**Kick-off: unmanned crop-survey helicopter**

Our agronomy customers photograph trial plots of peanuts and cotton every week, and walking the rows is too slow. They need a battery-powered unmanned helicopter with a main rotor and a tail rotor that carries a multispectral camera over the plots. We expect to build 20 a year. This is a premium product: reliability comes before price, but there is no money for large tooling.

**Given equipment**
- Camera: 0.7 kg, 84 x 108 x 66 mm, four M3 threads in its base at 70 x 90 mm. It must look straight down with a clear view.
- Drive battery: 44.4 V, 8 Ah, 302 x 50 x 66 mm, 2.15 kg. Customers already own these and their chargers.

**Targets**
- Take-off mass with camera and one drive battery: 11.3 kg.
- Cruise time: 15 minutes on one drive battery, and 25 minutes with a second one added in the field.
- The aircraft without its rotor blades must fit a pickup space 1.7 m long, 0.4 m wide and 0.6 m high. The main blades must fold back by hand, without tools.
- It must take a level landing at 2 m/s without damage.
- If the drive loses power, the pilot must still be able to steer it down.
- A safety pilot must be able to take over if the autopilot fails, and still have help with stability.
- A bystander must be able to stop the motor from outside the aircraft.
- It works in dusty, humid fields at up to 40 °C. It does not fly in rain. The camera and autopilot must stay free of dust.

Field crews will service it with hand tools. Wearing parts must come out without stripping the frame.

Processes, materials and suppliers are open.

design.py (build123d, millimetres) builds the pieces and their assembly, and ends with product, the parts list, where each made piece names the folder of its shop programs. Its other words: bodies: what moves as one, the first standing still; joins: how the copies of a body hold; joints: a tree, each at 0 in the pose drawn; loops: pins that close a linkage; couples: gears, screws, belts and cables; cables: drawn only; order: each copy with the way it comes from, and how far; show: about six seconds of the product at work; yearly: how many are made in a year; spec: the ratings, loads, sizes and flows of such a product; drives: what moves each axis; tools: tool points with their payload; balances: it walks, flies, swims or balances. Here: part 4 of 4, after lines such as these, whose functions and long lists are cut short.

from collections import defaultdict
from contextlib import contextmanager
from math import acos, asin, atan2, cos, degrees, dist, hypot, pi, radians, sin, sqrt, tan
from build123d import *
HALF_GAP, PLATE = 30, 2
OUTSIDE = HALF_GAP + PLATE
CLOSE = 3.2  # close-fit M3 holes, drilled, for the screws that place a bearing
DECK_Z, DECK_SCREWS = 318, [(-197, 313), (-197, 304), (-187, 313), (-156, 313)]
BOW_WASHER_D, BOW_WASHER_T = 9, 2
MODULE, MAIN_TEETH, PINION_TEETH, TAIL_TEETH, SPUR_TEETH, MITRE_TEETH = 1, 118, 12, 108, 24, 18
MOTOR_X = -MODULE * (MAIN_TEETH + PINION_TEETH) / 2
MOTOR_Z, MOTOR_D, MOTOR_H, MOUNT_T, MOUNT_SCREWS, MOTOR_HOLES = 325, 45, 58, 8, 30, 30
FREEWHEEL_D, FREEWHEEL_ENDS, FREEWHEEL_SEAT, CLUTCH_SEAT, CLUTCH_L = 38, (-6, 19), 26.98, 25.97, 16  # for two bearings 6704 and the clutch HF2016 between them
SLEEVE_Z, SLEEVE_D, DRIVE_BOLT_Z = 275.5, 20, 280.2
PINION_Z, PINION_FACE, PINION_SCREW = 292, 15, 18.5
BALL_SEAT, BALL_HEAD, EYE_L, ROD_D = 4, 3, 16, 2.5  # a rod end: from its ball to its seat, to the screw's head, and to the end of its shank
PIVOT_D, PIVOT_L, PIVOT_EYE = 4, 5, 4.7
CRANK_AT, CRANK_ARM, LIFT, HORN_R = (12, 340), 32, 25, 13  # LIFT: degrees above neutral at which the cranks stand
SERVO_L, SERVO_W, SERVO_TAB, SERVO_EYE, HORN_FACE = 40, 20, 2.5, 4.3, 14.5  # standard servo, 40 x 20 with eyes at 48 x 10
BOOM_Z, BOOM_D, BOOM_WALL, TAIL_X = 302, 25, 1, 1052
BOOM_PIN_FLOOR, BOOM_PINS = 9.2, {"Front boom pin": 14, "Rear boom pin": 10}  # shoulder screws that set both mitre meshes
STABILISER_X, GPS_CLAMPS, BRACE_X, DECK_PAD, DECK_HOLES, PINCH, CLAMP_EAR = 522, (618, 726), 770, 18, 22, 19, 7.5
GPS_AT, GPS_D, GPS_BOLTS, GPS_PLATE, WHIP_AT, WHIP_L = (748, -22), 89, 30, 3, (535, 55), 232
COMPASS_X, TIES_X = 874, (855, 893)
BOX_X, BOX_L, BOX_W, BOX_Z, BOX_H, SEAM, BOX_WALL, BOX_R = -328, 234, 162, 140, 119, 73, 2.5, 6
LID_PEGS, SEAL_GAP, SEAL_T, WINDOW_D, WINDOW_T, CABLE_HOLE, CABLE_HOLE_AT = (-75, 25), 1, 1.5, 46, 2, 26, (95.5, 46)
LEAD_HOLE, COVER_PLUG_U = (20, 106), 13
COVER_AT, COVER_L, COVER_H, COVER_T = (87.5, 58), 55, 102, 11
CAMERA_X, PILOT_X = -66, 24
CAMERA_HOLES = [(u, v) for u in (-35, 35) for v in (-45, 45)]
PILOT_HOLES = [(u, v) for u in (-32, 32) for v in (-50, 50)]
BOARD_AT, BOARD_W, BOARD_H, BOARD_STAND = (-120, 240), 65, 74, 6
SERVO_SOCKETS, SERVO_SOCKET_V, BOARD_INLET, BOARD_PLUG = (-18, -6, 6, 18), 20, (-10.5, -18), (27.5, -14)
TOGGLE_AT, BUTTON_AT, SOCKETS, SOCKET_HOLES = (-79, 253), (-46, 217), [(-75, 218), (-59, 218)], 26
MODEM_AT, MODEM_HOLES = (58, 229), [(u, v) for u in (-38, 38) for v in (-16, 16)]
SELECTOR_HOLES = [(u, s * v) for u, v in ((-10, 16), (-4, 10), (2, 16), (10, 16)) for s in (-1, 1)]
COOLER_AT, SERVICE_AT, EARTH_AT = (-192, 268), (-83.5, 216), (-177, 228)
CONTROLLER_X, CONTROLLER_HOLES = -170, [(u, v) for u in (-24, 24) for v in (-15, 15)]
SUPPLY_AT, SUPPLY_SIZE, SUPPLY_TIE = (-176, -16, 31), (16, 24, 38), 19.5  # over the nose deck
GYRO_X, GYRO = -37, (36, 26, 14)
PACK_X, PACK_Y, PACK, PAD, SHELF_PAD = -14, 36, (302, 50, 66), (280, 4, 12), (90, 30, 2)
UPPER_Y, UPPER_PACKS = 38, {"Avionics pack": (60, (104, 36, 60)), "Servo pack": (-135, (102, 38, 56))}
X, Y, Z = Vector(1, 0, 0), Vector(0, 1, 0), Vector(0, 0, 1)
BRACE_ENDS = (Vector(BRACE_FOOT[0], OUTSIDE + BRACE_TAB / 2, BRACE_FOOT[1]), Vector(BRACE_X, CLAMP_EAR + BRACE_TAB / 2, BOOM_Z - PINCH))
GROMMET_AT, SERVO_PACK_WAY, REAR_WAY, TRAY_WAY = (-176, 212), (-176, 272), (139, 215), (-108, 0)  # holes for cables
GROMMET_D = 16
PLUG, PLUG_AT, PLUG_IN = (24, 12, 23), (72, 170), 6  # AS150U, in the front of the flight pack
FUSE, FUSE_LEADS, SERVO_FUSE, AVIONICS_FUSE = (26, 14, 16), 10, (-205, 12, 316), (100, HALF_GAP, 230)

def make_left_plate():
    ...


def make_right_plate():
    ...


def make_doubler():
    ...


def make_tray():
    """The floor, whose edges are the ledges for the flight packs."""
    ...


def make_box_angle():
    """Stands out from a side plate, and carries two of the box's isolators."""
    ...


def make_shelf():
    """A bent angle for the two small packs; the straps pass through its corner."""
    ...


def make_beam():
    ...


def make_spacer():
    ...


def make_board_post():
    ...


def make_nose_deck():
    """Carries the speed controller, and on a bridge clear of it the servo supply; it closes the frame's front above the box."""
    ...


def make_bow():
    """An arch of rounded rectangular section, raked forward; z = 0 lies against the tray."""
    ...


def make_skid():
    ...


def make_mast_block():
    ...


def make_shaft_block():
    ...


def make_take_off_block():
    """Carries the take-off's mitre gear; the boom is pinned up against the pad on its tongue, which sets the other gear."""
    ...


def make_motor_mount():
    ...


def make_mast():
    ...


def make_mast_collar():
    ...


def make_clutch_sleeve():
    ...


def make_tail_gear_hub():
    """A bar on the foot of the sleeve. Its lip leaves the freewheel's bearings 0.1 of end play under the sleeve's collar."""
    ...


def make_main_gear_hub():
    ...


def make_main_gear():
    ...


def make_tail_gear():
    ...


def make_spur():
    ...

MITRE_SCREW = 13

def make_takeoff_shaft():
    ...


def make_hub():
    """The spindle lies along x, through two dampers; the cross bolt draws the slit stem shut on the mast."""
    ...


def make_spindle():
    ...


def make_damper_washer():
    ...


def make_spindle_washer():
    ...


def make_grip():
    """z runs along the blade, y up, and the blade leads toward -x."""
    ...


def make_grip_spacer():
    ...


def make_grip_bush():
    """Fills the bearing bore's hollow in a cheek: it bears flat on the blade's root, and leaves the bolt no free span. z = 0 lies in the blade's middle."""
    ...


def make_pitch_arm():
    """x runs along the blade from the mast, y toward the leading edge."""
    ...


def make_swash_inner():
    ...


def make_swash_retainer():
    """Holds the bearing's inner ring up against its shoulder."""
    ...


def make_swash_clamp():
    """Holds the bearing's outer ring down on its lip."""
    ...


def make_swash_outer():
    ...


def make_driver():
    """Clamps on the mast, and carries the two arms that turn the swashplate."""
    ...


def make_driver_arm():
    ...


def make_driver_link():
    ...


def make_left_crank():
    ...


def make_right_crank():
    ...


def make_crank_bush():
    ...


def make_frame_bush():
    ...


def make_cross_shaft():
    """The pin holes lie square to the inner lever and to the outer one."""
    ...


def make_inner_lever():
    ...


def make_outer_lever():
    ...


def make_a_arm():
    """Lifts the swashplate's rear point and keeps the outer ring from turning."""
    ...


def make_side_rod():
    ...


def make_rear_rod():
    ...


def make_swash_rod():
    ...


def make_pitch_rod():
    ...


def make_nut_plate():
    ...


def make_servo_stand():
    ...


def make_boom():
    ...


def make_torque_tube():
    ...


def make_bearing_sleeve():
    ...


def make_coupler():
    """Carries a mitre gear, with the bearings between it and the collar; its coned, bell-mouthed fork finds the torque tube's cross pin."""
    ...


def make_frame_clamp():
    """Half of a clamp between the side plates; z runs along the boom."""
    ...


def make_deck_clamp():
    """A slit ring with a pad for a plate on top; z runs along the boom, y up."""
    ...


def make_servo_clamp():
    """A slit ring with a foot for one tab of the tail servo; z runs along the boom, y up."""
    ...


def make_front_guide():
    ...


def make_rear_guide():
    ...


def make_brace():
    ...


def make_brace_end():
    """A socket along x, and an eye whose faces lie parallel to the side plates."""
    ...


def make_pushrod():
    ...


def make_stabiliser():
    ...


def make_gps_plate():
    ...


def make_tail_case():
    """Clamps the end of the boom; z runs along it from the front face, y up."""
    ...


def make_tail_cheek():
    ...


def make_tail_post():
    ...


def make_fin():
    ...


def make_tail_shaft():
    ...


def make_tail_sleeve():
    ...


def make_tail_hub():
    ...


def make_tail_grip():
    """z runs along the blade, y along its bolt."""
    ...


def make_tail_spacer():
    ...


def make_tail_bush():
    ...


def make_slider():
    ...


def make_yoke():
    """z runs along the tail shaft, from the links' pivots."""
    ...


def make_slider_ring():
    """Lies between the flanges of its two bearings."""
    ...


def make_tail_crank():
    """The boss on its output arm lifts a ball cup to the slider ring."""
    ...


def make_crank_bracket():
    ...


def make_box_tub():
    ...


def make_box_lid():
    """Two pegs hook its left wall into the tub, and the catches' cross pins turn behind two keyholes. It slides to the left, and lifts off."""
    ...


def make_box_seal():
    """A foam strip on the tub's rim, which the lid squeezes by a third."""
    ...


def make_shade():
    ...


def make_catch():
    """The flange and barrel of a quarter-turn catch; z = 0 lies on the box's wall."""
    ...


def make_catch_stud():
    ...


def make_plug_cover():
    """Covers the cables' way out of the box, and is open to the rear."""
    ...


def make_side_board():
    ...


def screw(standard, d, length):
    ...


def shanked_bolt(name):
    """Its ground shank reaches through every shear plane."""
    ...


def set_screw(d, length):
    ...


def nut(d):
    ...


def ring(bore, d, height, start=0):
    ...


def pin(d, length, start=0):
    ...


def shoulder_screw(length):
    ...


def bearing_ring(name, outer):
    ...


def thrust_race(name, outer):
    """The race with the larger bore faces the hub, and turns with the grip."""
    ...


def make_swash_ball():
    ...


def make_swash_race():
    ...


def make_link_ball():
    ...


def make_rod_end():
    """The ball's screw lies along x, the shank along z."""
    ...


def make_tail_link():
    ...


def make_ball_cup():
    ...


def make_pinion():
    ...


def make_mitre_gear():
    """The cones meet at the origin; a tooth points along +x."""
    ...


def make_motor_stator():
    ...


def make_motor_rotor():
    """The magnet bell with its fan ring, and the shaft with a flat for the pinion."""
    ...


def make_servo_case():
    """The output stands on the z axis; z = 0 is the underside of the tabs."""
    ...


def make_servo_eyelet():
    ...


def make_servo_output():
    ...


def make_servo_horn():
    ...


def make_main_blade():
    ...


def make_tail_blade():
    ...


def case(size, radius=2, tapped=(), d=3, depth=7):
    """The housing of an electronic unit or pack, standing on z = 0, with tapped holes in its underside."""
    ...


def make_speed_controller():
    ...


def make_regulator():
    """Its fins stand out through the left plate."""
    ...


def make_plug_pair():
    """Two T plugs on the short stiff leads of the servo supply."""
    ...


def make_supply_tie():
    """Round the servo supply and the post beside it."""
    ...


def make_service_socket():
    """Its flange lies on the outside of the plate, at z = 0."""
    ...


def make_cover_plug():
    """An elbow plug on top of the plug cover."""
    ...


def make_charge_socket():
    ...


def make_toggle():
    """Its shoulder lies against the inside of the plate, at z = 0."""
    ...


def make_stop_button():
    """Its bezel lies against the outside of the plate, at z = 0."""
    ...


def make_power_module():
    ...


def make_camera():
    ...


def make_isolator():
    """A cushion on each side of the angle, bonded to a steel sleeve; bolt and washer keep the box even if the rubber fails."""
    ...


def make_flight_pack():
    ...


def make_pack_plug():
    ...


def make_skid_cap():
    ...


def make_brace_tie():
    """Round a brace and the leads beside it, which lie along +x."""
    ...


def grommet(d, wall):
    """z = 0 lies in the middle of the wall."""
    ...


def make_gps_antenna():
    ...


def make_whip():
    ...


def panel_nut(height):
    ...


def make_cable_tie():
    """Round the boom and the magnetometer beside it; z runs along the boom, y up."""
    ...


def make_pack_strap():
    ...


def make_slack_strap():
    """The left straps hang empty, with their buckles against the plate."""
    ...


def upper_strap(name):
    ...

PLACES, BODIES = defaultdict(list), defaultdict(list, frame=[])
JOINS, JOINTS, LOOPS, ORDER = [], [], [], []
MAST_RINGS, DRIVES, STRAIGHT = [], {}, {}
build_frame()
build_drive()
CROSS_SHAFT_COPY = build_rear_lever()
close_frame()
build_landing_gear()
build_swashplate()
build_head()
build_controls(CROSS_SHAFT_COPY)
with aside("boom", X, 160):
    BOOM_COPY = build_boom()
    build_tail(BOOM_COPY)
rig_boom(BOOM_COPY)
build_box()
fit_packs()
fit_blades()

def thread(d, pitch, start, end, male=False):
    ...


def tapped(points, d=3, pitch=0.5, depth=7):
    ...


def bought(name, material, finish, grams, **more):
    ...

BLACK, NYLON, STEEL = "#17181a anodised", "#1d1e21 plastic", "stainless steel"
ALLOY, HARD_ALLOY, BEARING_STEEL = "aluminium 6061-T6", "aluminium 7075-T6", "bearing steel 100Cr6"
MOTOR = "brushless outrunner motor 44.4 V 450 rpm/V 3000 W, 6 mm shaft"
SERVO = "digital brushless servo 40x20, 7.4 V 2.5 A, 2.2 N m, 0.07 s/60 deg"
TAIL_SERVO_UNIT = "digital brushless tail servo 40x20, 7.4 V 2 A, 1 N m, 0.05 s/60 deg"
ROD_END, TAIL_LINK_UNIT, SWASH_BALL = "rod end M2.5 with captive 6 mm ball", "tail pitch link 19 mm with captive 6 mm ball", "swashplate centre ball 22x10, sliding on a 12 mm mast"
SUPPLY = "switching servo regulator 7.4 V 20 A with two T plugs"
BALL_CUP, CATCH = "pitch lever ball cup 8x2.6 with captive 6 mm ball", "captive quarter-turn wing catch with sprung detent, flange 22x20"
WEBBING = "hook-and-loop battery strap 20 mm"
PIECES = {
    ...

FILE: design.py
    "Box seal": bought("self-adhesive sealing strip 2.5x1.5", "foam", "black rubber", 1),
    "Window": bought("optical window 46x2", "glass", "clear", 8),
    "Catch": bought(CATCH, "zinc alloy Zamak 5", "#17181a paint", 8),
    "Catch stud": bought(CATCH, "stainless steel 303", STEEL, 5),
    "Pack pad": bought("self-adhesive hook-and-loop strip 12x4, both halves", "fabric", "black rubber", 3),
    "Shelf pad": bought("self-adhesive hook-and-loop strip 30x2, both halves", "fabric", "black rubber", 2),
    "Isolator": bought("centre-bonded fail-safe mount 14x16 with steel sleeve, for M3 and 3 mm sheet", "rubber NR", "black rubber", 4),
    "Bow washer": bought(f"thick washer {CLOSE}x{BOW_WASHER_D}x{BOW_WASHER_T}", "stainless steel 304", STEEL, 0.9),
    "Snubbing washer": bought("snubbing washer 3.2x14x1", "stainless steel 304", STEEL, 1.1),
    **{name: bought(f"shoulder screw 4x{length} M3", "stainless steel 303", STEEL, round(0.8 + 0.1 * length, 1), threads=[thread(3, 0.5, (0, 0, -length), (0, 0, -length - 4), True)])
       for name, length in {"Pivot screw": PIVOT_L, **BOOM_PINS}.items()},
    "Servo eyelet": bought("flanged servo eyelet for M2.5", "brass C360", "brass", 0.4),
    "Ball cup": bought(BALL_CUP, "acetal (POM)", NYLON, 0.1),
    "Cup ball": bought(BALL_CUP, "stainless steel 303", STEEL, 0.7),
    "Swash ball": bought(SWASH_BALL, BEARING_STEEL, "steel", 9),
    "Swash race": bought(SWASH_BALL, "phosphor bronze", "steel", 8),
    "Rod end": bought(ROD_END, "PA6-GF30", NYLON, 0.4, threads=[thread(2.5, 0.45, (0, 0, EYE_L), (0, 0, 6))]),
    "Link ball": bought(ROD_END, "stainless steel 303", STEEL, 0.7),
    "Tail link": bought(TAIL_LINK_UNIT, "PA6-GF30", NYLON, 0.6),
    "Tail link ball": bought(TAIL_LINK_UNIT, "stainless steel 303", STEEL, 0.7),
    "Pinion": bought("hardened motor pinion, module 1, 12 teeth, bore 6", "case-hardening steel 16MnCr5", "blackened steel", 15, threads=[thread(4, 0.7, (7, 0, PINION_SCREW), (3, 0, PINION_SCREW))]),
    "Mitre gear": bought("hardened mitre gear, module 1, 18 teeth, bore 6", "steel C45", "blackened steel", 10, threads=[thread(3, 0.5, (7, 0, MITRE_SCREW), (3, 0, MITRE_SCREW))]),
    "Motor stator": bought(MOTOR, "aluminium 6061-T6", BLACK, 260, threads=tapped([(0, s * MOTOR_HOLES / 2) for s in (-1, 1)], 4, 0.7, 6)),
    "Motor rotor": bought(MOTOR, "steel C45", "#2a2d33 paint", 190),
    **{f"{kind} case": bought(unit, "PA6-GF30", "#2c2e33 plastic", 64) for kind, unit in (("Servo", SERVO), ("Tail servo", TAIL_SERVO_UNIT))},
    **{f"{kind} output": bought(unit, "steel C45", "steel", 4, threads=[thread(3, 0.5, (0, 0, 12.5), (0, 0, 7))]) for kind, unit in (("Servo", SERVO), ("Tail servo", TAIL_SERVO_UNIT))},
    "Servo horn": bought("double servo horn, 25-tooth spline", ALLOY, BLACK, 4, threads=[thread(2.5, 0.45, (s * HORN_R, 0, HORN_FACE), (s * HORN_R, 0, HORN_FACE - 5)) for s in (-1, 1)]),
    "Main blade": bought("carbon main blade 800 mm, 14 mm root", "carbon fibre", "#232427 paint", 255),
    "Tail blade": bought("carbon tail blade 115 mm, 5 mm root", "carbon fibre", "#17181a paint", 9),
    "Speed controller": bought("brushless speed controller 12S 50 V 160 A with governor and telemetry", ALLOY, "#27325c paint", 170, threads=tapped(CONTROLLER_HOLES, depth=6)),
    "Servo supply": bought(SUPPLY, "PVC", "#c9cfe0 plastic", 32),
    "Servo supply plugs": bought(SUPPLY, "PA6", "#b8202a plastic", 10),
    "Regulator": bought("DC-DC converter 22 V to 12 V 5 A with heat sink", ALLOY, "#8b8f94 paint", 38),
    "Power module": bought("power module 60 V 150 A with current sensor, fuse and solid-state contactor", ALLOY, "#7d866f paint", 160),
    "Data modem": bought("radio modem 900 MHz 12 V 1 W", ALLOY, "#1f2e22 paint", 70, threads=tapped(MODEM_HOLES)),
    "Command selector": bought("pilot / autopilot servo selector 7.4 V", "ABS", NYLON, 20, threads=tapped(SELECTOR_HOLES, 2, 0.4, 6)),
    "Gyro": bought("three-axis flybarless controller with tail gyro, 7.4 V", ALLOY, "#8b8f94 paint", 20),
    "Service socket": bought("panel socket, 16 ways, for set-up and logs", "PA6", "white plastic", 2),
    "Cover plug": bought("elbow power plug 28 V 5 A", "brass C360", "chrome", 3),
    "Receiver": bought("2.4 GHz control receiver 7.4 V", "ABS", NYLON, 5),
    "Charge socket": bought("panel T socket 30 A", "PA6", "#8f1a20 plastic", 5, threads=tapped([(0, s * SOCKET_HOLES / 2) for s in (-1, 1)], 2, 0.4, 5)),
    "Master switch": bought("sealed toggle switch 28 V 6 A", "PA6", "chrome", 5, threads=[thread(6, 0.75, (0, 0, 0), (0, 0, 7), True)]),
    "Stop button": bought("latching stop button, break contact, 28 V 1 A", "stainless steel 303", "chrome", 4, threads=[thread(6, 0.75, (0, 0, 0), (0, 0, -14), True)]),
    "Panel nut": bought("panel nut M6x0.75", "brass C360", "chrome", 0.4, threads=[thread(6, 0.75, (0, 0, 2), (0, 0, 0))]),
    "Camera": bought("multispectral camera 12 V 6 W", ALLOY, "#55585e paint", 700, threads=tapped(CAMERA_HOLES)),
    "Autopilot": bought("autopilot with GPS receiver and barometer 12 V 8 W", ALLOY, "#8b8f94 paint", 330, threads=tapped(PILOT_HOLES)),
    "Inertial unit": bought("inertial measurement unit 5 V 1 W", ALLOY, "#c8641e paint", 75),
    "Magnetometer": bought("three-axis magnetometer 5 V", "ABS", NYLON, 18),
    "GPS antenna": bought("GPS antenna 89 mm with TNC socket, 5 V", "ASA", "#f2f0e6 plastic", 170),
    "Rod antenna": bought("half-wave rod antenna 900 MHz with SMA bulkhead", "TPU", NYLON, 28, threads=[thread(6, 0.75, (0, 0, 0), (0, 0, 12), True)]),
    "Antenna nut": bought("SMA bulkhead nut", "brass C360", "brass", 1.5, threads=[thread(6, 0.75, (0, 0, 7), (0, 0, 0))]),
    "Cable tie": bought("cable tie 4.6 mm", "PA6", NYLON, 1, flexible=True),
    **{name: bought("cable tie 2.5 mm", "PA6", NYLON, 0.2, flexible=True) for name in ("Brace tie", "Supply tie")},
    "Skid cap": bought("ribbed plug for 12x1 tube", "LDPE", NYLON, 0.6),
    "Pack plug": bought("anti-spark plug AS150U with signal pins, 150 A", "PA6", "#b8202a plastic", 14),
    "Servo fuse": bought("sealed blade fuse holder with fuse, 32 V 10 A", "PA6", NYLON, 7),
    "Avionics fuse": bought("sealed blade fuse holder with fuse, 32 V 5 A", "PA6", NYLON, 7),
    "Flight pack": bought("lithium polymer pack 12S 44.4 V 8 Ah 25C, with protection and thermistor", "PVC", "#141416 plastic", 2150),
    "Avionics pack": bought("lithium polymer pack 6S 22.2 V 3 Ah, with protection and thermistor", "PVC", "#1f62d0 plastic", 440),
    "Servo pack": bought("lithium polymer pack 4S 14.8 V 4 Ah 20C, with protection and thermistor", "PVC", "#1b1b1d plastic", 420),
    **{name: bought(WEBBING + f", {length} long", "fabric", "#25262e plastic", 8)
       for name, length in (("Pack strap", 300), ("Slack strap", 320), ("Avionics pack strap", 250), ("Servo pack strap", 240))},
}


def cable(d, finish, start, leaving, *more):
    """Through the points between start and end; leaving and arriving are its directions there."""
    *between, end, arriving = more
    points = [Vector(p) for p in (start, *between, end)]
    ways = [leaving, *[((b - a).normalized() + (c - b).normalized()) for a, b, c in zip(points, points[1:], points[2:])], arriving]
    return {"d": d, "finish": finish, "through": [["frame", p, Vector(way).normalized()] for p, way in zip(points, ways)]}


def along_brace(side, out, up, *stations):
    foot, head = BRACE_ENDS
    return [(p.X, side * (p.Y + out), p.Z + up) for p in (foot + (head - foot) * (x - foot.X) / (head.X - foot.X) for x in stations)]


def umbilical(dx, dz):
    """From inside the frame, through the left plate, the plug cover and the box's wall, to the autopilot."""
    x, z = GROMMET_AT[0] + dx, GROMMET_AT[1] + dz
    hole_x, hole_z = BOX_X + CABLE_HOLE_AT[0] + dx, BOX_Z + CABLE_HOLE_AT[1] + 1.2 * dz
    return [(x + 14, -8, z), (x, -24, z), (x, -40, z), (x - 6, -66, z + 4), (-200, -84 + dx / 3, z - 4), (-215, -86 + dx / 3, hole_z + 8), (hole_x, -81.5, hole_z),
            (hole_x - 12, -70, hole_z - 3), (BOX_X + PILOT_X + 24, -56, hole_z - 10), (-0.8, 1, 0)]


RED, DARK, WHITE, GREY = "#c0281e plastic", "black rubber", "white plastic", "#6f737a plastic"
BOARD_Y, SOCKET_Z, PLUG_BACK = -OUTSIDE - BOARD_STAND, BOARD_AT[1] + SERVO_SOCKET_V, PACK_X - PACK[0] / 2 + PLUG_IN - PLUG[0]
SOCKET_X = [BOARD_AT[0] + u for u in SERVO_SOCKETS]
servo_fuse = lambda end: Vector(SERVO_FUSE) + (-FUSE_LEADS, 0, end * FUSE[0] / 2)
avionics_fuse = lambda end: Vector(AVIONICS_FUSE) + (end * FUSE[0] / 2, -FUSE_LEADS, 0)
to_socket = lambda k: [(SOCKET_X[k], -22, SOCKET_Z), (SOCKET_X[k], BOARD_Y, SOCKET_Z), -Y]

# Rails, and what hangs on them:
#   44.4 V, 35 A in hover, 100 A peak: flight pack > plug > 10 AWG leads > power module (fuse, sensor, contactor) > speed controller > three 12 AWG phases > motor.
#       The stop button opens the contactor's enable line; the controller reads speed from commutation, so there is no encoder or brake.
#       The pack's thermistor reaches the power module through the plug; the module and the controller report volts, amps, heat and speed to the autopilot.
#   7.4 V, 10 A peak: servo pack (14.8 V) > 10 A fuse > servo supply > side board > three swash servos and the tail servo, each with its own potentiometer.
#       The side board also buffers the four servo pulses, and feeds the gyro, the command selector and the receivers.
#   12 V, 2 A: avionics pack (22.2 V) > 5 A fuse > master switch > regulator > autopilot, which feeds camera, inertial unit, modem, magnetometer and GPS antenna.
#   Each charge socket reaches its pack through that pack's fuse.
#   Commands: receivers or autopilot > command selector > gyro > side board; the throttle goes from the selector to the speed controller.
#       So the safety pilot keeps yaw hold and roll and pitch damping if the autopilot or its rail fails.
CABLES = [
    cable(5.5, RED, (PLUG_BACK, PLUG_AT[0], PLUG_AT[1] + 5.5), -X, (-203, 82, 160), (-197, 99, 122), (-182, 92, 70), (-140, 54, 64), (-112, 34, 98), (-86.5, 32, 110), X),
    cable(5.5, DARK, (PLUG_BACK, PLUG_AT[0], PLUG_AT[1] - 5.5), -X, (-196, 84, 151), (-189, 98, 120), (-177, 86, 74), (-142, 46, 70), (-114, 24, 98), (-86.5, 22, 110), X),
    *[cable(5.5, colour, (-86.5, y, 104), -X, (-106, y, 113), (TRAY_WAY[0], y, 123), (-109, y, 134), (-124, y, 156), (-146.5, y, 186), (-146.5, y, 230), (-146.5, y, DECK_Z), Z)
      for colour, y in ((RED, -2.9), (DARK, 2.9))],
    *[cable(4, colour, (-139, y, MOTOR_Z + 6), X, (MOTOR_X - sqrt((MOTOR_D / 2) ** 2 - y * y), y, MOTOR_Z + 6), X) for colour, y in ((RED, 4), (DARK, 9), (WHITE, 14))],
    cable(2, DARK, (-46, -14, 217), Y, (-42, 0, 200), (0, 0, 165), (36, 0, 140), (32, 0, 116), (11.5, 0, 110), -X),  # stop button to the contactor
    cable(2, WHITE, (PLUG_BACK, PLUG_AT[0], PLUG_AT[1]), -X, (-196, 75, 160), (-203, 92, 122), (-190, 86, 66), (-140, 42, 58), (-108, 16, 94), (-86.5, 14, 110), X),  # thermistor
    cable(2, WHITE, (11.5, 8, 110), X, (28, 8, 116), (31, 8, 140), (14, 8, 158), (-110, -2, 172), (-146, -22, 192), *umbilical(0, -5)),  # volts and amps
    cable(2.5, WHITE, (-146.5, 7.3, DECK_Z), -Z, (-152, 8, 302), (-169, 18, 272), (-173, 32, 269), (-180, 46, 264), (-196, 62, 256), (-208, 87, 240), (-244, 88, 248), (-266, 88, 264), (-284, 88, 274), (-302, 90, 263),
          (BOX_X + LEAD_HOLE[0], 86, BOX_Z + LEAD_HOLE[1] + 1.5), (BOX_X + LEAD_HOLE[0], 76, BOX_Z + LEAD_HOLE[1]), (-304, 52, 222), (-298, 38, BOX_Z + 50), -Z),  # telemetry
    cable(3.5, RED, (-176, 50, 256), Z, (-176, 44, 269), (-176, 31, 273), (-182, 16, 282), (-198, 12, 286), (-206, 12, 287), servo_fuse(-1), Z),
    cable(3.5, RED, servo_fuse(1), Z, (-222, 0, 344), (-226, -14, 356), (-210, -16, 362), X),
    *[cable(2.4, colour, (-168, -16, z), X, (-150, -14, z - 5), (-134, y - 4, 356), (-132, y, 325), (-131, y, 275), (x, -8, 235), (x, -24, 222), (x, BOARD_Y, 222), -Y)
      for colour, z, y, x in ((RED, 377, 0, -133), (DARK, 372, -3, -128))],  # servo supply to the side board
    cable(2.5, DARK, (-120, -14, 286.5), -Z, (-128, -12, 270), *to_socket(0)),
    cable(2.5, DARK, (-120, 14, 286.5), -Z, (-123, 4, 266), *to_socket(1)),
    cable(2.5, DARK, (98.5, 23, 345), X, (111, 21, 330), (106, 20, 272), (80, 10, 240), (-60, 8, 238), (-104, 0, 252), *to_socket(2)),
    cable(3, DARK, (242, -28, 293), -X, (224, -25, 280), (205, -16, 270), (150, -4, 252), (110, -4, 240), (-60, 0, 232), (-94, -4, 248), *to_socket(3)),
    cable(2.5, GREY, (GYRO_X - 18, -5, 131), -X, (-61, -6, 146), (-56, -8, 190), (-54, -6, 226), (-60, -12, 248), (-61, -30, 252), (-62, -40, 251), (-70, -51, 244), (-86, -55, 232),
          (-92.5, BOARD_Y - 1.6, 226), Y),  # gyro to board
    cable(2.5, GREY, (-22, -22, 207), -Z, (-24, -17, 196), (-20, 2, 172), (-13, 4, 146), (GYRO_X + 18, 4, 131), -X),  # selector to gyro
    cable(2, GREY, (SERVICE_AT[0], -27, SERVICE_AT[1] + 14), Y, (-76, -12, 238), (-52, -12, 236), (-27, -22, 232), X),  # service socket
    cable(2, WHITE, (-13, -16, 240), Y, (-30, 4, 244), (-100, 3, 262), (-126, 3, 280), (-126, 1, 312), (-128, -14, 330), (-139, -20, 334), -X),  # throttle
    cable(2, DARK, (166, -36, 286), Z, (165, -35, 296), (164, -27, 299), (162, -20, 288), (140, -8, 250), (100, -8, 236), (20, -7, 232), (1, -20, 230), (-1, -0.5, 0)),  # receivers
    cable(2, WHITE, (178, 36, 286), Z, (186, 38, 318), (194, 34, 333), (206, 24, 331), (212, 20, 326), (218, 20, 300), (208, 16, 272), (150, 2, 246), (100, -2, 230), (20, -3, 226),
          (1, -20, 224), (-1, -0.5, 0)),
    cable(2, RED, (-87, -43, 243), X, (-76, -42, 245), (-66, -37, 246), (-64, -27, 247), (-50, -20, 243), (-27, -22, 240), X),
    *[cable(1, WHITE, (172 + 10 * s, -36, 280), s * X, (172 + 22 * s, -37, 280 + 5 * s), (172 + 33 * s, -37, 280 + 10 * s), s * X) for s in (-1, 1)],  # its two aerials

    cable(3, RED, (112, 60, 238), X, (132, 54, 224), (139, 40, 216), (139, 26, 216), (130, 17, 223), avionics_fuse(1), -X),
    cable(3, RED, avionics_fuse(-1), -X, (50, 16, 232), (-55, 14, 240), (-75, 0, 251), (-74.5, -16, 253), -Y),  # to the master switch
    cable(3, RED, (-83.5, -16, 253), Y, (-92, 10, 246), (-150, 14, 252), (-176, 2, 258), (-190, -14, 260), (-0.3, -1, 0)),
    cable(3, DARK, (112, 50, 224), X, (132, 48, 216), (138, 38, 213), (138, 26, 213), (120, 19, 212), (-140, 19, 240), (-174, 6, 248), (-190, -14, 250), (-0.3, -1, 0)),
    cable(3.5, RED, (-75, -18, 218), Y, (-90, 10, 226), (-152, 9, 262), (-184, 1, 283), (-200, 0, 286), (-210, 0, 286), (-226, 3, 304), (-226, 9, 332), servo_fuse(1), -Z),  # charge sockets
    cable(3, RED, (-59, -18, 218), Y, (-45, 10, 214), (50, 12, 220), avionics_fuse(-1), X),
    cable(3, GREY, (-183, -22, 246), X, (-165, -18, 243), (-150, -8, 232), (-153, -4, 218), *umbilical(-3, 3)[:3], (-187, -70, 221), (-198, -85, 236), (-207, -85.5, 250),
          (BOX_X + COVER_AT[0] + COVER_PLUG_U + 8, -85.5, 252), -X),  # regulator to the cover's plug, and on to the autopilot
    cable(3, GREY, (BOX_X + COVER_AT[0] + COVER_PLUG_U, -85.5, 245), -Z, (-232, -85.5, 212), *umbilical(-3, 3)[6:]),
    cable(4, GREY, (-13, -22, 207), -Z, (-28, -16, 199), (-67, -14, 201), (-110, -12, 203), (-148, -12, 212), *umbilical(2.5, 2.5)),
    cable(3, WHITE, (70, -21, 208), -Z, (88, -22, 178), (66, -20, 172), (-20, -14, 184), (-110, -16, 194), (-148, -14, 206), *umbilical(-3, -2.5)),  # modem
    cable(2.5, DARK, (100, -20, 229), X, (135, 6, 204), (175, 24, 196), (205, 35, 198), *along_brace(1, 5.8, -1.5, 235, 260, 320, 380, 410), (458, 31, 256), (470, 32, 320), (490, 42, 362), (526, 53, 360),
          (*WHIP_AT, BOOM_Z + DECK_PAD + 12), -Z),
    cable(2.5, DARK, (752, -22, 295), -Z, (738, -22, 279), *along_brace(-1, 4, -4.5, 700, 675, 450, 250, 225), (195, -29, 177), (168, -22, 168), (168, -18, 135), (145, -18, 130),
          (128, -12, 144), (60, -10, 160), (-110, -20, 186), (-148, -17, 203), *umbilical(2.5, -3)),
    cable(2.5, DARK, (COMPASS_X - 26, 19, BOOM_Z), -X, (790, 20, 300), (750, 22, 288), *along_brace(1, 4, -4.5, 700, 675, 450, 250, 225), (195, 29, 176), (172, 20, 160), (166, 12, 122),
          (142, 8, 124), (128, 4, 144), (60, -4, 166), (-110, -10, 180), (-146, -19, 198), *umbilical(0, 0)),
    cable(3, DARK, (BOX_X + CAMERA_X + 42, 20, BOX_Z + 35), X, (BOX_X + PILOT_X - 38, 20, BOX_Z + 35), X),
    cable(2.5, DARK, (BOX_X + PILOT_X, 23, BOX_Z + 66), Y, (BOX_X + PILOT_X, 38, BOX_Z + 62), (BOX_X + PILOT_X, 43, BOX_Z + 50), -Z),
    cable(3, RED, (-86.5, -30, 108), -X, (-97, -30, 94), (-98, -30, 62), -Z),  # ground power lead, and its plug
    cable(9, RED, (-98, -30, 62), -Z, (-98, -30, 50), -Z),
]

SWASH_SERVOS = ("left servo", "right servo", "rear servo")
MAIN_RATIO = MAIN_TEETH / PINION_TEETH

if __name__ == "__main__":
    copies = lambda name, piece: [place * piece for place in PLACES[name]]
    assembly = Compound(children=[
        *copies("Right plate", make_right_plate()),  # Right plate
        *copies("Frame bush", make_frame_bush()),  # Frame bush
        *copies("Grommet", grommet(GROMMET_D, PLATE)),  # Grommet
        *copies("Avionics fuse", case(FUSE)),  # Avionics fuse
        *copies("Servo case", make_servo_case()),  # Servo case
        *copies("Servo output", make_servo_output()),  # Servo output
        *copies("Nut plate", make_nut_plate()),  # Nut plate
        *copies("Servo eyelet", make_servo_eyelet()),  # Servo eyelet
        *copies("Servo horn", make_servo_horn()),  # Servo horn
        *copies("Button screw M3x6", screw("ISO7380", 3, 6)),  # Button screw M3x6
        *copies("Servo stand", make_servo_stand()),  # Servo stand
        *copies("Cap screw M2.5x25", screw("ISO4762", 2.5, 25)),  # Cap screw M2.5x25
        *copies("Mast block", make_mast_block()),  # Mast block
        *copies("Mast bearing inner ring", bearing_ring("Mast bearing", False)),  # Mast bearing inner ring
        *copies("Mast bearing outer ring", bearing_ring("Mast bearing", True)),  # Mast bearing outer ring
        *copies("Beam", make_beam()),  # Beam
        *copies("Spacer", make_spacer()),  # Spacer
        *copies("Nose deck", make_nose_deck()),  # Nose deck
        *copies("Supply tie", make_supply_tie()),  # Supply tie
        *copies("Box angle", make_box_angle()),  # Box angle
        *copies("Button screw M3x8", screw("ISO7380", 3, 8)),  # Button screw M3x8
        *copies("Tapping screw 2.9x9.5", screw("TAPPING", 2.9, 9.5)),  # Tapping screw 2.9x9.5
        *copies("Clutch sleeve", make_clutch_sleeve()),  # Clutch sleeve
        *copies("Tail gear hub", make_tail_gear_hub()),  # Tail gear hub
        *copies("Tail gear", make_tail_gear()),  # Tail gear
        *copies("Button screw M3x10", screw("ISO7380", 3, 10)),  # Button screw M3x10
        *copies("Main gear hub", make_main_gear_hub()),  # Main gear hub
        *copies("Clutch cup", ring(SLEEVE_D, 26, CLUTCH_L)),  # Clutch cup
        *copies("Freewheel bearing inner ring", bearing_ring("Freewheel bearing", False)),  # Freewheel bearing inner ring
        *copies("Freewheel bearing outer ring", bearing_ring("Freewheel bearing", True)),  # Freewheel bearing outer ring
        *copies("Main gear", make_main_gear()),  # Main gear
        *copies("Mast", make_mast()),  # Mast
        *copies("Drive bolt", shanked_bolt("Drive bolt")),  # Drive bolt
        *copies("Nut M4", nut(4)),  # Nut M4
        *copies("Mast collar", make_mast_collar()),  # Mast collar
        *copies("Set screw M4x4", set_screw(4, 4)),  # Set screw M4x4
        *copies("Take-off shaft", make_takeoff_shaft()),  # Take-off shaft
        *copies("Spur", make_spur()),  # Spur
        *copies("Set screw M3x4", set_screw(3, 4)),  # Set screw M3x4
        *copies("Mitre gear", make_mitre_gear()),  # Mitre gear
        *copies("Shaft block", make_shaft_block()),  # Shaft block
        *copies("Take-off block", make_take_off_block()),  # Take-off block
        *copies("Shaft bearing inner ring", bearing_ring("Shaft bearing", False)),  # Shaft bearing inner ring
        *copies("Shaft bearing outer ring", bearing_ring("Shaft bearing", True)),  # Shaft bearing outer ring
        *copies("Motor stator", make_motor_stator()),  # Motor stator
        *copies("Motor rotor", make_motor_rotor()),  # Motor rotor
        *copies("Motor mount", make_motor_mount()),  # Motor mount
        *copies("Cap screw M4x12", screw("ISO4762", 4, 12)),  # Cap screw M4x12
        *copies("Pinion", make_pinion()),  # Pinion
        *copies("Cross shaft", make_cross_shaft()),  # Cross shaft
        *copies("Inner lever", make_inner_lever()),  # Inner lever
        *copies("Lever pin", ring(1.2, 2.04, 10)),  # Lever pin
        *copies("A-arm", make_a_arm()),  # A-arm
        *copies("Pivot screw", shoulder_screw(PIVOT_L)),  # Pivot screw
        *copies("Stud M2.5x16", pin(2.5, 16, -16)),  # Stud M2.5x16
        *copies("Rod end", make_rod_end()),  # Rod end
        *copies("Link ball", make_link_ball()),  # Link ball
        *copies("Speed controller", make_speed_controller()),  # Speed controller
        *copies("Servo fuse", case(FUSE)),  # Servo fuse
        *copies("Servo supply", case(SUPPLY_SIZE)),  # Servo supply
        *copies("Servo supply plugs", make_plug_pair()),  # Servo supply plugs
        *copies("Frame clamp", make_frame_clamp()),  # Frame clamp
        *copies("Left plate", make_left_plate()),  # Left plate
        *copies("Doubler", make_doubler()),  # Doubler
        *copies("Nut M3", nut(3)),  # Nut M3
        *copies("Data modem", case((84, 42, 18), 2, MODEM_HOLES)),  # Data modem
        *copies("Command selector", case((28, 42, 14), 2, SELECTOR_HOLES, 2, 6)),  # Command selector
        *copies("Cap screw M2x8", screw("ISO4762", 2, 8)),  # Cap screw M2x8
        *copies("Charge socket", make_charge_socket()),  # Charge socket
        *copies("Cap screw M2x6", screw("ISO4762", 2, 6)),  # Cap screw M2x6
        *copies("Regulator", make_regulator()),  # Regulator
        *copies("Receiver", case((20, 24, 7), 1.5)),  # Receiver
        *copies("Service socket", make_service_socket()),  # Service socket
        *copies("Master switch", make_toggle()),  # Master switch
        *copies("Panel nut", panel_nut(2)),  # Panel nut
        *copies("Stop button", make_stop_button()),  # Stop button
        *copies("Board post", make_board_post()),  # Board post
        *copies("Button screw M3x16", screw("ISO7380", 3, 16)),  # Button screw M3x16
        *copies("Side board", make_side_board()),  # Side board
        *copies("Shelf", make_shelf()),  # Shelf
        *copies("Tray", make_tray()),  # Tray
        *copies("Gyro", case(GYRO)),  # Gyro
        *copies("Bow", make_bow()),  # Bow
        *copies("Bow washer", ring(CLOSE, BOW_WASHER_D, BOW_WASHER_T)),  # Bow washer
        *copies("Insert M3", ring(3, 4, 4, -4)),  # Insert M3
        *copies("Cap screw M3x20", screw("ISO4762", 3, 20)),  # Cap screw M3x20
        *copies("Cap screw M3x25", screw("ISO4762", 3, 25)),  # Cap screw M3x25
        *copies("Power module", make_power_module()),  # Power module
        *copies("Cap screw M3x30", screw("ISO4762", 3, 30)),  # Cap screw M3x30
        *copies("Skid", make_skid()),  # Skid
        *copies("Skid cap", make_skid_cap()),  # Skid cap
        *copies("Swash inner ring", make_swash_inner()),  # Swash inner ring
        *copies("Swash ball", make_swash_ball()),  # Swash ball
        *copies("Swash race", make_swash_race()),  # Swash race
        *copies("Washer M2", ring(2.2, 5, 0.3)),  # Washer M2
        *copies("Cap screw M2x4", screw("ISO4762", 2, 4)),  # Cap screw M2x4
        *copies("Driver link", make_driver_link()),  # Driver link
        *copies("Cap screw M2.5x12", screw("ISO4762", 2.5, 12)),  # Cap screw M2.5x12
        *copies("Swash bearing inner ring", bearing_ring("Swash bearing", False)),  # Swash bearing inner ring
        *copies("Swash bearing outer ring", bearing_ring("Swash bearing", True)),  # Swash bearing outer ring
        *copies("Swash outer ring", make_swash_outer()),  # Swash outer ring
        *copies("Swash clamp", make_swash_clamp()),  # Swash clamp
        *copies("Swash retainer", make_swash_retainer()),  # Swash retainer
        *copies("Driver", make_driver()),  # Driver
        *copies("Cap screw M2.5x10", screw("ISO4762", 2.5, 10)),  # Cap screw M2.5x10
        *copies("Driver arm", make_driver_arm()),  # Driver arm
        *copies("Hub", make_hub()),  # Hub
        *copies("Damper", ring(11.7, 18.4, 10)),  # Damper
        *copies("Spindle", make_spindle()),  # Spindle
        *copies("Damper washer", make_damper_washer()),  # Damper washer
        *copies("Grip", make_grip()),  # Grip
        *copies("Grip bearing inner ring", bearing_ring("Grip bearing", False)),  # Grip bearing inner ring
        *copies("Grip bearing outer ring", bearing_ring("Grip bearing", True)),  # Grip bearing outer ring
        *copies("Grip thrust grip race", thrust_race("Grip thrust", True)),  # Grip thrust grip race
        *copies("Grip thrust spindle race", thrust_race("Grip thrust", False)),  # Grip thrust spindle race
        *copies("Grip spacer", make_grip_spacer()),  # Grip spacer
        *copies("Grip bush", make_grip_bush()),  # Grip bush
        *copies("Pitch arm", make_pitch_arm()),  # Pitch arm
        *copies("Cap screw M3x8", screw("ISO4762", 3, 8)),  # Cap screw M3x8
        *copies("Spindle washer", make_spindle_washer()),  # Spindle washer
        *copies("Cap screw M6x16", screw("ISO4762", 6, 16)),  # Cap screw M6x16
        *copies("Head bolt", shanked_bolt("Head bolt")),  # Head bolt
        *copies("Pitch rod", make_pitch_rod()),  # Pitch rod
        *copies("Left crank", make_left_crank()),  # Left crank
        *copies("Crank bush", make_crank_bush()),  # Crank bush
        *copies("Swash rod", make_swash_rod()),  # Swash rod
        *copies("Side rod", make_side_rod()),  # Side rod
        *copies("Right crank", make_right_crank()),  # Right crank
        *copies("Washer M3", ring(3.2, 7, 0.5)),  # Washer M3
        *copies("Outer lever", make_outer_lever()),  # Outer lever
        *copies("Rear rod", make_rear_rod()),  # Rear rod
        *copies("Boom", make_boom()),  # Boom
        *copies("Torque tube", make_torque_tube()),  # Torque tube
        *copies("Tube bearing inner ring", bearing_ring("Tube bearing", False)),  # Tube bearing inner ring
        *copies("Tube bearing outer ring", bearing_ring("Tube bearing", True)),  # Tube bearing outer ring
        *copies("Bearing holder", ring(13.5, BOOM_D - 2 * BOOM_WALL + 0.4, 10)),  # Bearing holder
        *copies("Drive pin", ring(1.2, 2.04, 8)),  # Drive pin
        *copies("Bearing sleeve", make_bearing_sleeve()),  # Bearing sleeve
        *copies("Coupler", make_coupler()),  # Coupler
        *copies("Servo clamp", make_servo_clamp()),  # Servo clamp
        *copies("Front guide", make_front_guide()),  # Front guide
        *copies("Deck clamp", make_deck_clamp()),  # Deck clamp
        *copies("Rear guide", make_rear_guide()),  # Rear guide
        *copies("Nut M2.5", nut(2.5)),  # Nut M2.5
        *copies("Tail case", make_tail_case()),  # Tail case
        *copies("Rear boom pin", shoulder_screw(BOOM_PINS["Rear boom pin"])),  # Rear boom pin
        *copies("Button screw M3x12", screw("ISO7380", 3, 12)),  # Button screw M3x12
        *copies("Tail cheek", make_tail_cheek()),  # Tail cheek
        *copies("Tail bearing inner ring", bearing_ring("Tail bearing", False)),  # Tail bearing inner ring
        *copies("Tail bearing outer ring", bearing_ring("Tail bearing", True)),  # Tail bearing outer ring
        *copies("Tail post", make_tail_post()),  # Tail post
        *copies("Tail shaft", make_tail_shaft()),  # Tail shaft
        *copies("Tail sleeve", make_tail_sleeve()),  # Tail sleeve
        *copies("Fin", make_fin()),  # Fin
        *copies("Cap screw M3x50", screw("ISO4762", 3, 50)),  # Cap screw M3x50
        *copies("Slider", make_slider()),  # Slider
        *copies("Slider ring", make_slider_ring()),  # Slider ring
        *copies("Slider bearing inner ring", bearing_ring("Slider bearing", False)),  # Slider bearing inner ring
        *copies("Slider bearing outer ring", bearing_ring("Slider bearing", True)),  # Slider bearing outer ring
        *copies("Yoke", make_yoke()),  # Yoke
        *copies("Tail hub", make_tail_hub()),  # Tail hub
        *copies("Tail grip", make_tail_grip()),  # Tail grip
        *copies("Tail grip bearing inner ring", bearing_ring("Tail grip bearing", False)),  # Tail grip bearing inner ring
        *copies("Tail grip bearing outer ring", bearing_ring("Tail grip bearing", True)),  # Tail grip bearing outer ring
        *copies("Tail thrust grip race", thrust_race("Tail thrust", True)),  # Tail thrust grip race
        *copies("Tail thrust spindle race", thrust_race("Tail thrust", False)),  # Tail thrust spindle race
        *copies("Tail spacer", make_tail_spacer()),  # Tail spacer
        *copies("Tail bush", make_tail_bush()),  # Tail bush
        *copies("Tail blade", make_tail_blade()),  # Tail blade
        *copies("Tail blade bolt", shanked_bolt("Tail blade bolt")),  # Tail blade bolt
        *copies("Tail link", make_tail_link()),  # Tail link
        *copies("Tail link ball", make_link_ball()),  # Tail link ball
        *copies("Crank bracket", make_crank_bracket()),  # Crank bracket
        *copies("Tail crank", make_tail_crank()),  # Tail crank
        *copies("Ball cup", make_ball_cup()),  # Ball cup
        *copies("Cup ball", make_link_ball()),  # Cup ball
        *copies("Front boom pin", shoulder_screw(BOOM_PINS["Front boom pin"])),  # Front boom pin
        *copies("Cap screw M3x70", screw("ISO4762", 3, 70)),  # Cap screw M3x70
        *copies("Brace", make_brace()),  # Brace
        *copies("Brace end", make_brace_end()),  # Brace end
        *copies("Brace tie", make_brace_tie()),  # Brace tie
        *copies("Tail servo case", make_servo_case()),  # Tail servo case
        *copies("Tail servo output", make_servo_output()),  # Tail servo output
        *copies("Pushrod", make_pushrod()),  # Pushrod
        *copies("Stabiliser", make_stabiliser()),  # Stabiliser
        *copies("GPS plate", make_gps_plate()),  # GPS plate
        *copies("GPS antenna", make_gps_antenna()),  # GPS antenna
        *copies("Cap screw M3x12", screw("ISO4762", 3, 12)),  # Cap screw M3x12
        *copies("Rod antenna", make_whip()),  # Rod antenna
        *copies("Antenna nut", panel_nut(7)),  # Antenna nut
        *copies("Magnetometer", case((52, BOOM_D, 12))),  # Magnetometer
        *copies("Cable tie", make_cable_tie()),  # Cable tie
        *copies("Isolator", make_isolator()),  # Isolator
        *copies("Box tub", make_box_tub()),  # Box tub
        *copies("Window", pin(WINDOW_D, WINDOW_T)),  # Window
        *copies("Box grommet", grommet(CABLE_HOLE, BOX_WALL)),  # Box grommet
        *copies("Box seal", make_box_seal()),  # Box seal
        *copies("Snubbing washer", ring(CLOSE, 14, 1)),  # Snubbing washer
        *copies("Camera", make_camera()),  # Camera
        *copies("Autopilot", case((76, 112, 40), 3, PILOT_HOLES)),  # Autopilot
        *copies("Inertial unit", case((46, 46, 28))),  # Inertial unit
        *copies("Box lid", make_box_lid()),  # Box lid
        *copies("Shade", make_shade()),  # Shade
        *copies("Catch", make_catch()),  # Catch
        *copies("Catch stud", make_catch_stud()),  # Catch stud
        *copies("Plug cover", make_plug_cover()),  # Plug cover
        *copies("Cover plug", make_cover_plug()),  # Cover plug
        *copies("Tapping screw 2.9x19", screw("TAPPING", 2.9, 19)),  # Tapping screw 2.9x19
        *copies("Pack pad", case(PAD, 0.5)),  # Pack pad
        *copies("Flight pack", make_flight_pack()),  # Flight pack
        *copies("Pack plug", make_pack_plug()),  # Pack plug
        *copies("Pack strap", make_pack_strap()),  # Pack strap
        *copies("Slack strap", make_slack_strap()),  # Slack strap
        *copies("Shelf pad", case(SHELF_PAD, 0.5)),  # Shelf pad
        *copies("Avionics pack", case(UPPER_PACKS["Avionics pack"][1], 5)),  # Avionics pack
        *copies("Avionics pack strap", upper_strap("Avionics pack")),  # Avionics pack strap
        *copies("Servo pack", case(UPPER_PACKS["Servo pack"][1], 5)),  # Servo pack
        *copies("Servo pack strap", upper_strap("Servo pack")),  # Servo pack strap
        *copies("Main blade", make_main_blade()),  # Main blade
        *copies("Blade bolt", shanked_bolt("Blade bolt")),  # Blade bolt
        *copies("Nut M5", nut(5)),  # Nut M5
    ])

product = {
    "name": "Unmanned crop-survey helicopter",
    "yearly": 20,
    "pieces": PIECES,
    "bodies": BODIES,
    "joins": JOINS,
    "joints": JOINTS,
    "loops": LOOPS,
    "couples": [
        {"follows": "motor", "drive": "main rotor", "ratio": -MAIN_RATIO, "between": ["Pinion-1", "Main gear-1"]},
        {"follows": "take-off", "drive": "main rotor", "ratio": TAIL_TEETH / SPUR_TEETH, "between": ["Spur-1", "Tail gear-1"]},
        {"follows": "torque tube", "drive": "take-off", "ratio": 1, "between": ["Mitre gear-2", "Mitre gear-1"]},
        {"follows": "tail rotor", "drive": "torque tube", "ratio": 1, "between": ["Mitre gear-4", "Mitre gear-3"]},
    ],
    "drives": [
        {"joint": "main rotor", "by": DRIVES["main rotor"], "rated": 12, "peak": 20, "speed": 9000},  # 60 A and 100 A at 450 rpm/V; 1500 rpm
        *[{"joint": name, "by": DRIVES[name], "rated": 1.1, "peak": 2.2, "speed": 850} for name in SWASH_SERVOS],
        {"joint": "tail servo", "by": DRIVES["tail servo"], "rated": 0.6, "peak": 1, "speed": 1200},
    ],
    "tools": [{"on": "Camera-1", "at": (BOX_X + CAMERA_X, 0, BOX_Z), "payload_kg": 0.7}],  # the camera itself is the payload
    "balances": True,
    "cables": CABLES,
    "order": ORDER,
    "show": [
        {"move": {"main rotor": 90, **STRAIGHT, **dict.fromkeys(SWASH_SERVOS, -15)}, "seconds": 1.2},
        {"move": {"main rotor": 450, **dict.fromkeys(SWASH_SERVOS, 0), "tail servo": 18}, "seconds": 1.6, "steady": True},
        {"move": {"main rotor": 810, "left servo": 0, "right servo": -14, "rear servo": -7, "tail servo": -18}, "seconds": 1.6, "steady": True},
        {"move": {"main rotor": 1080, **dict.fromkeys(SWASH_SERVOS, 0), "tail servo": 0}, "seconds": 1.4, "steady": True},
    ],
    "spec": {"grams": 11300, "volts": 44.4},
}
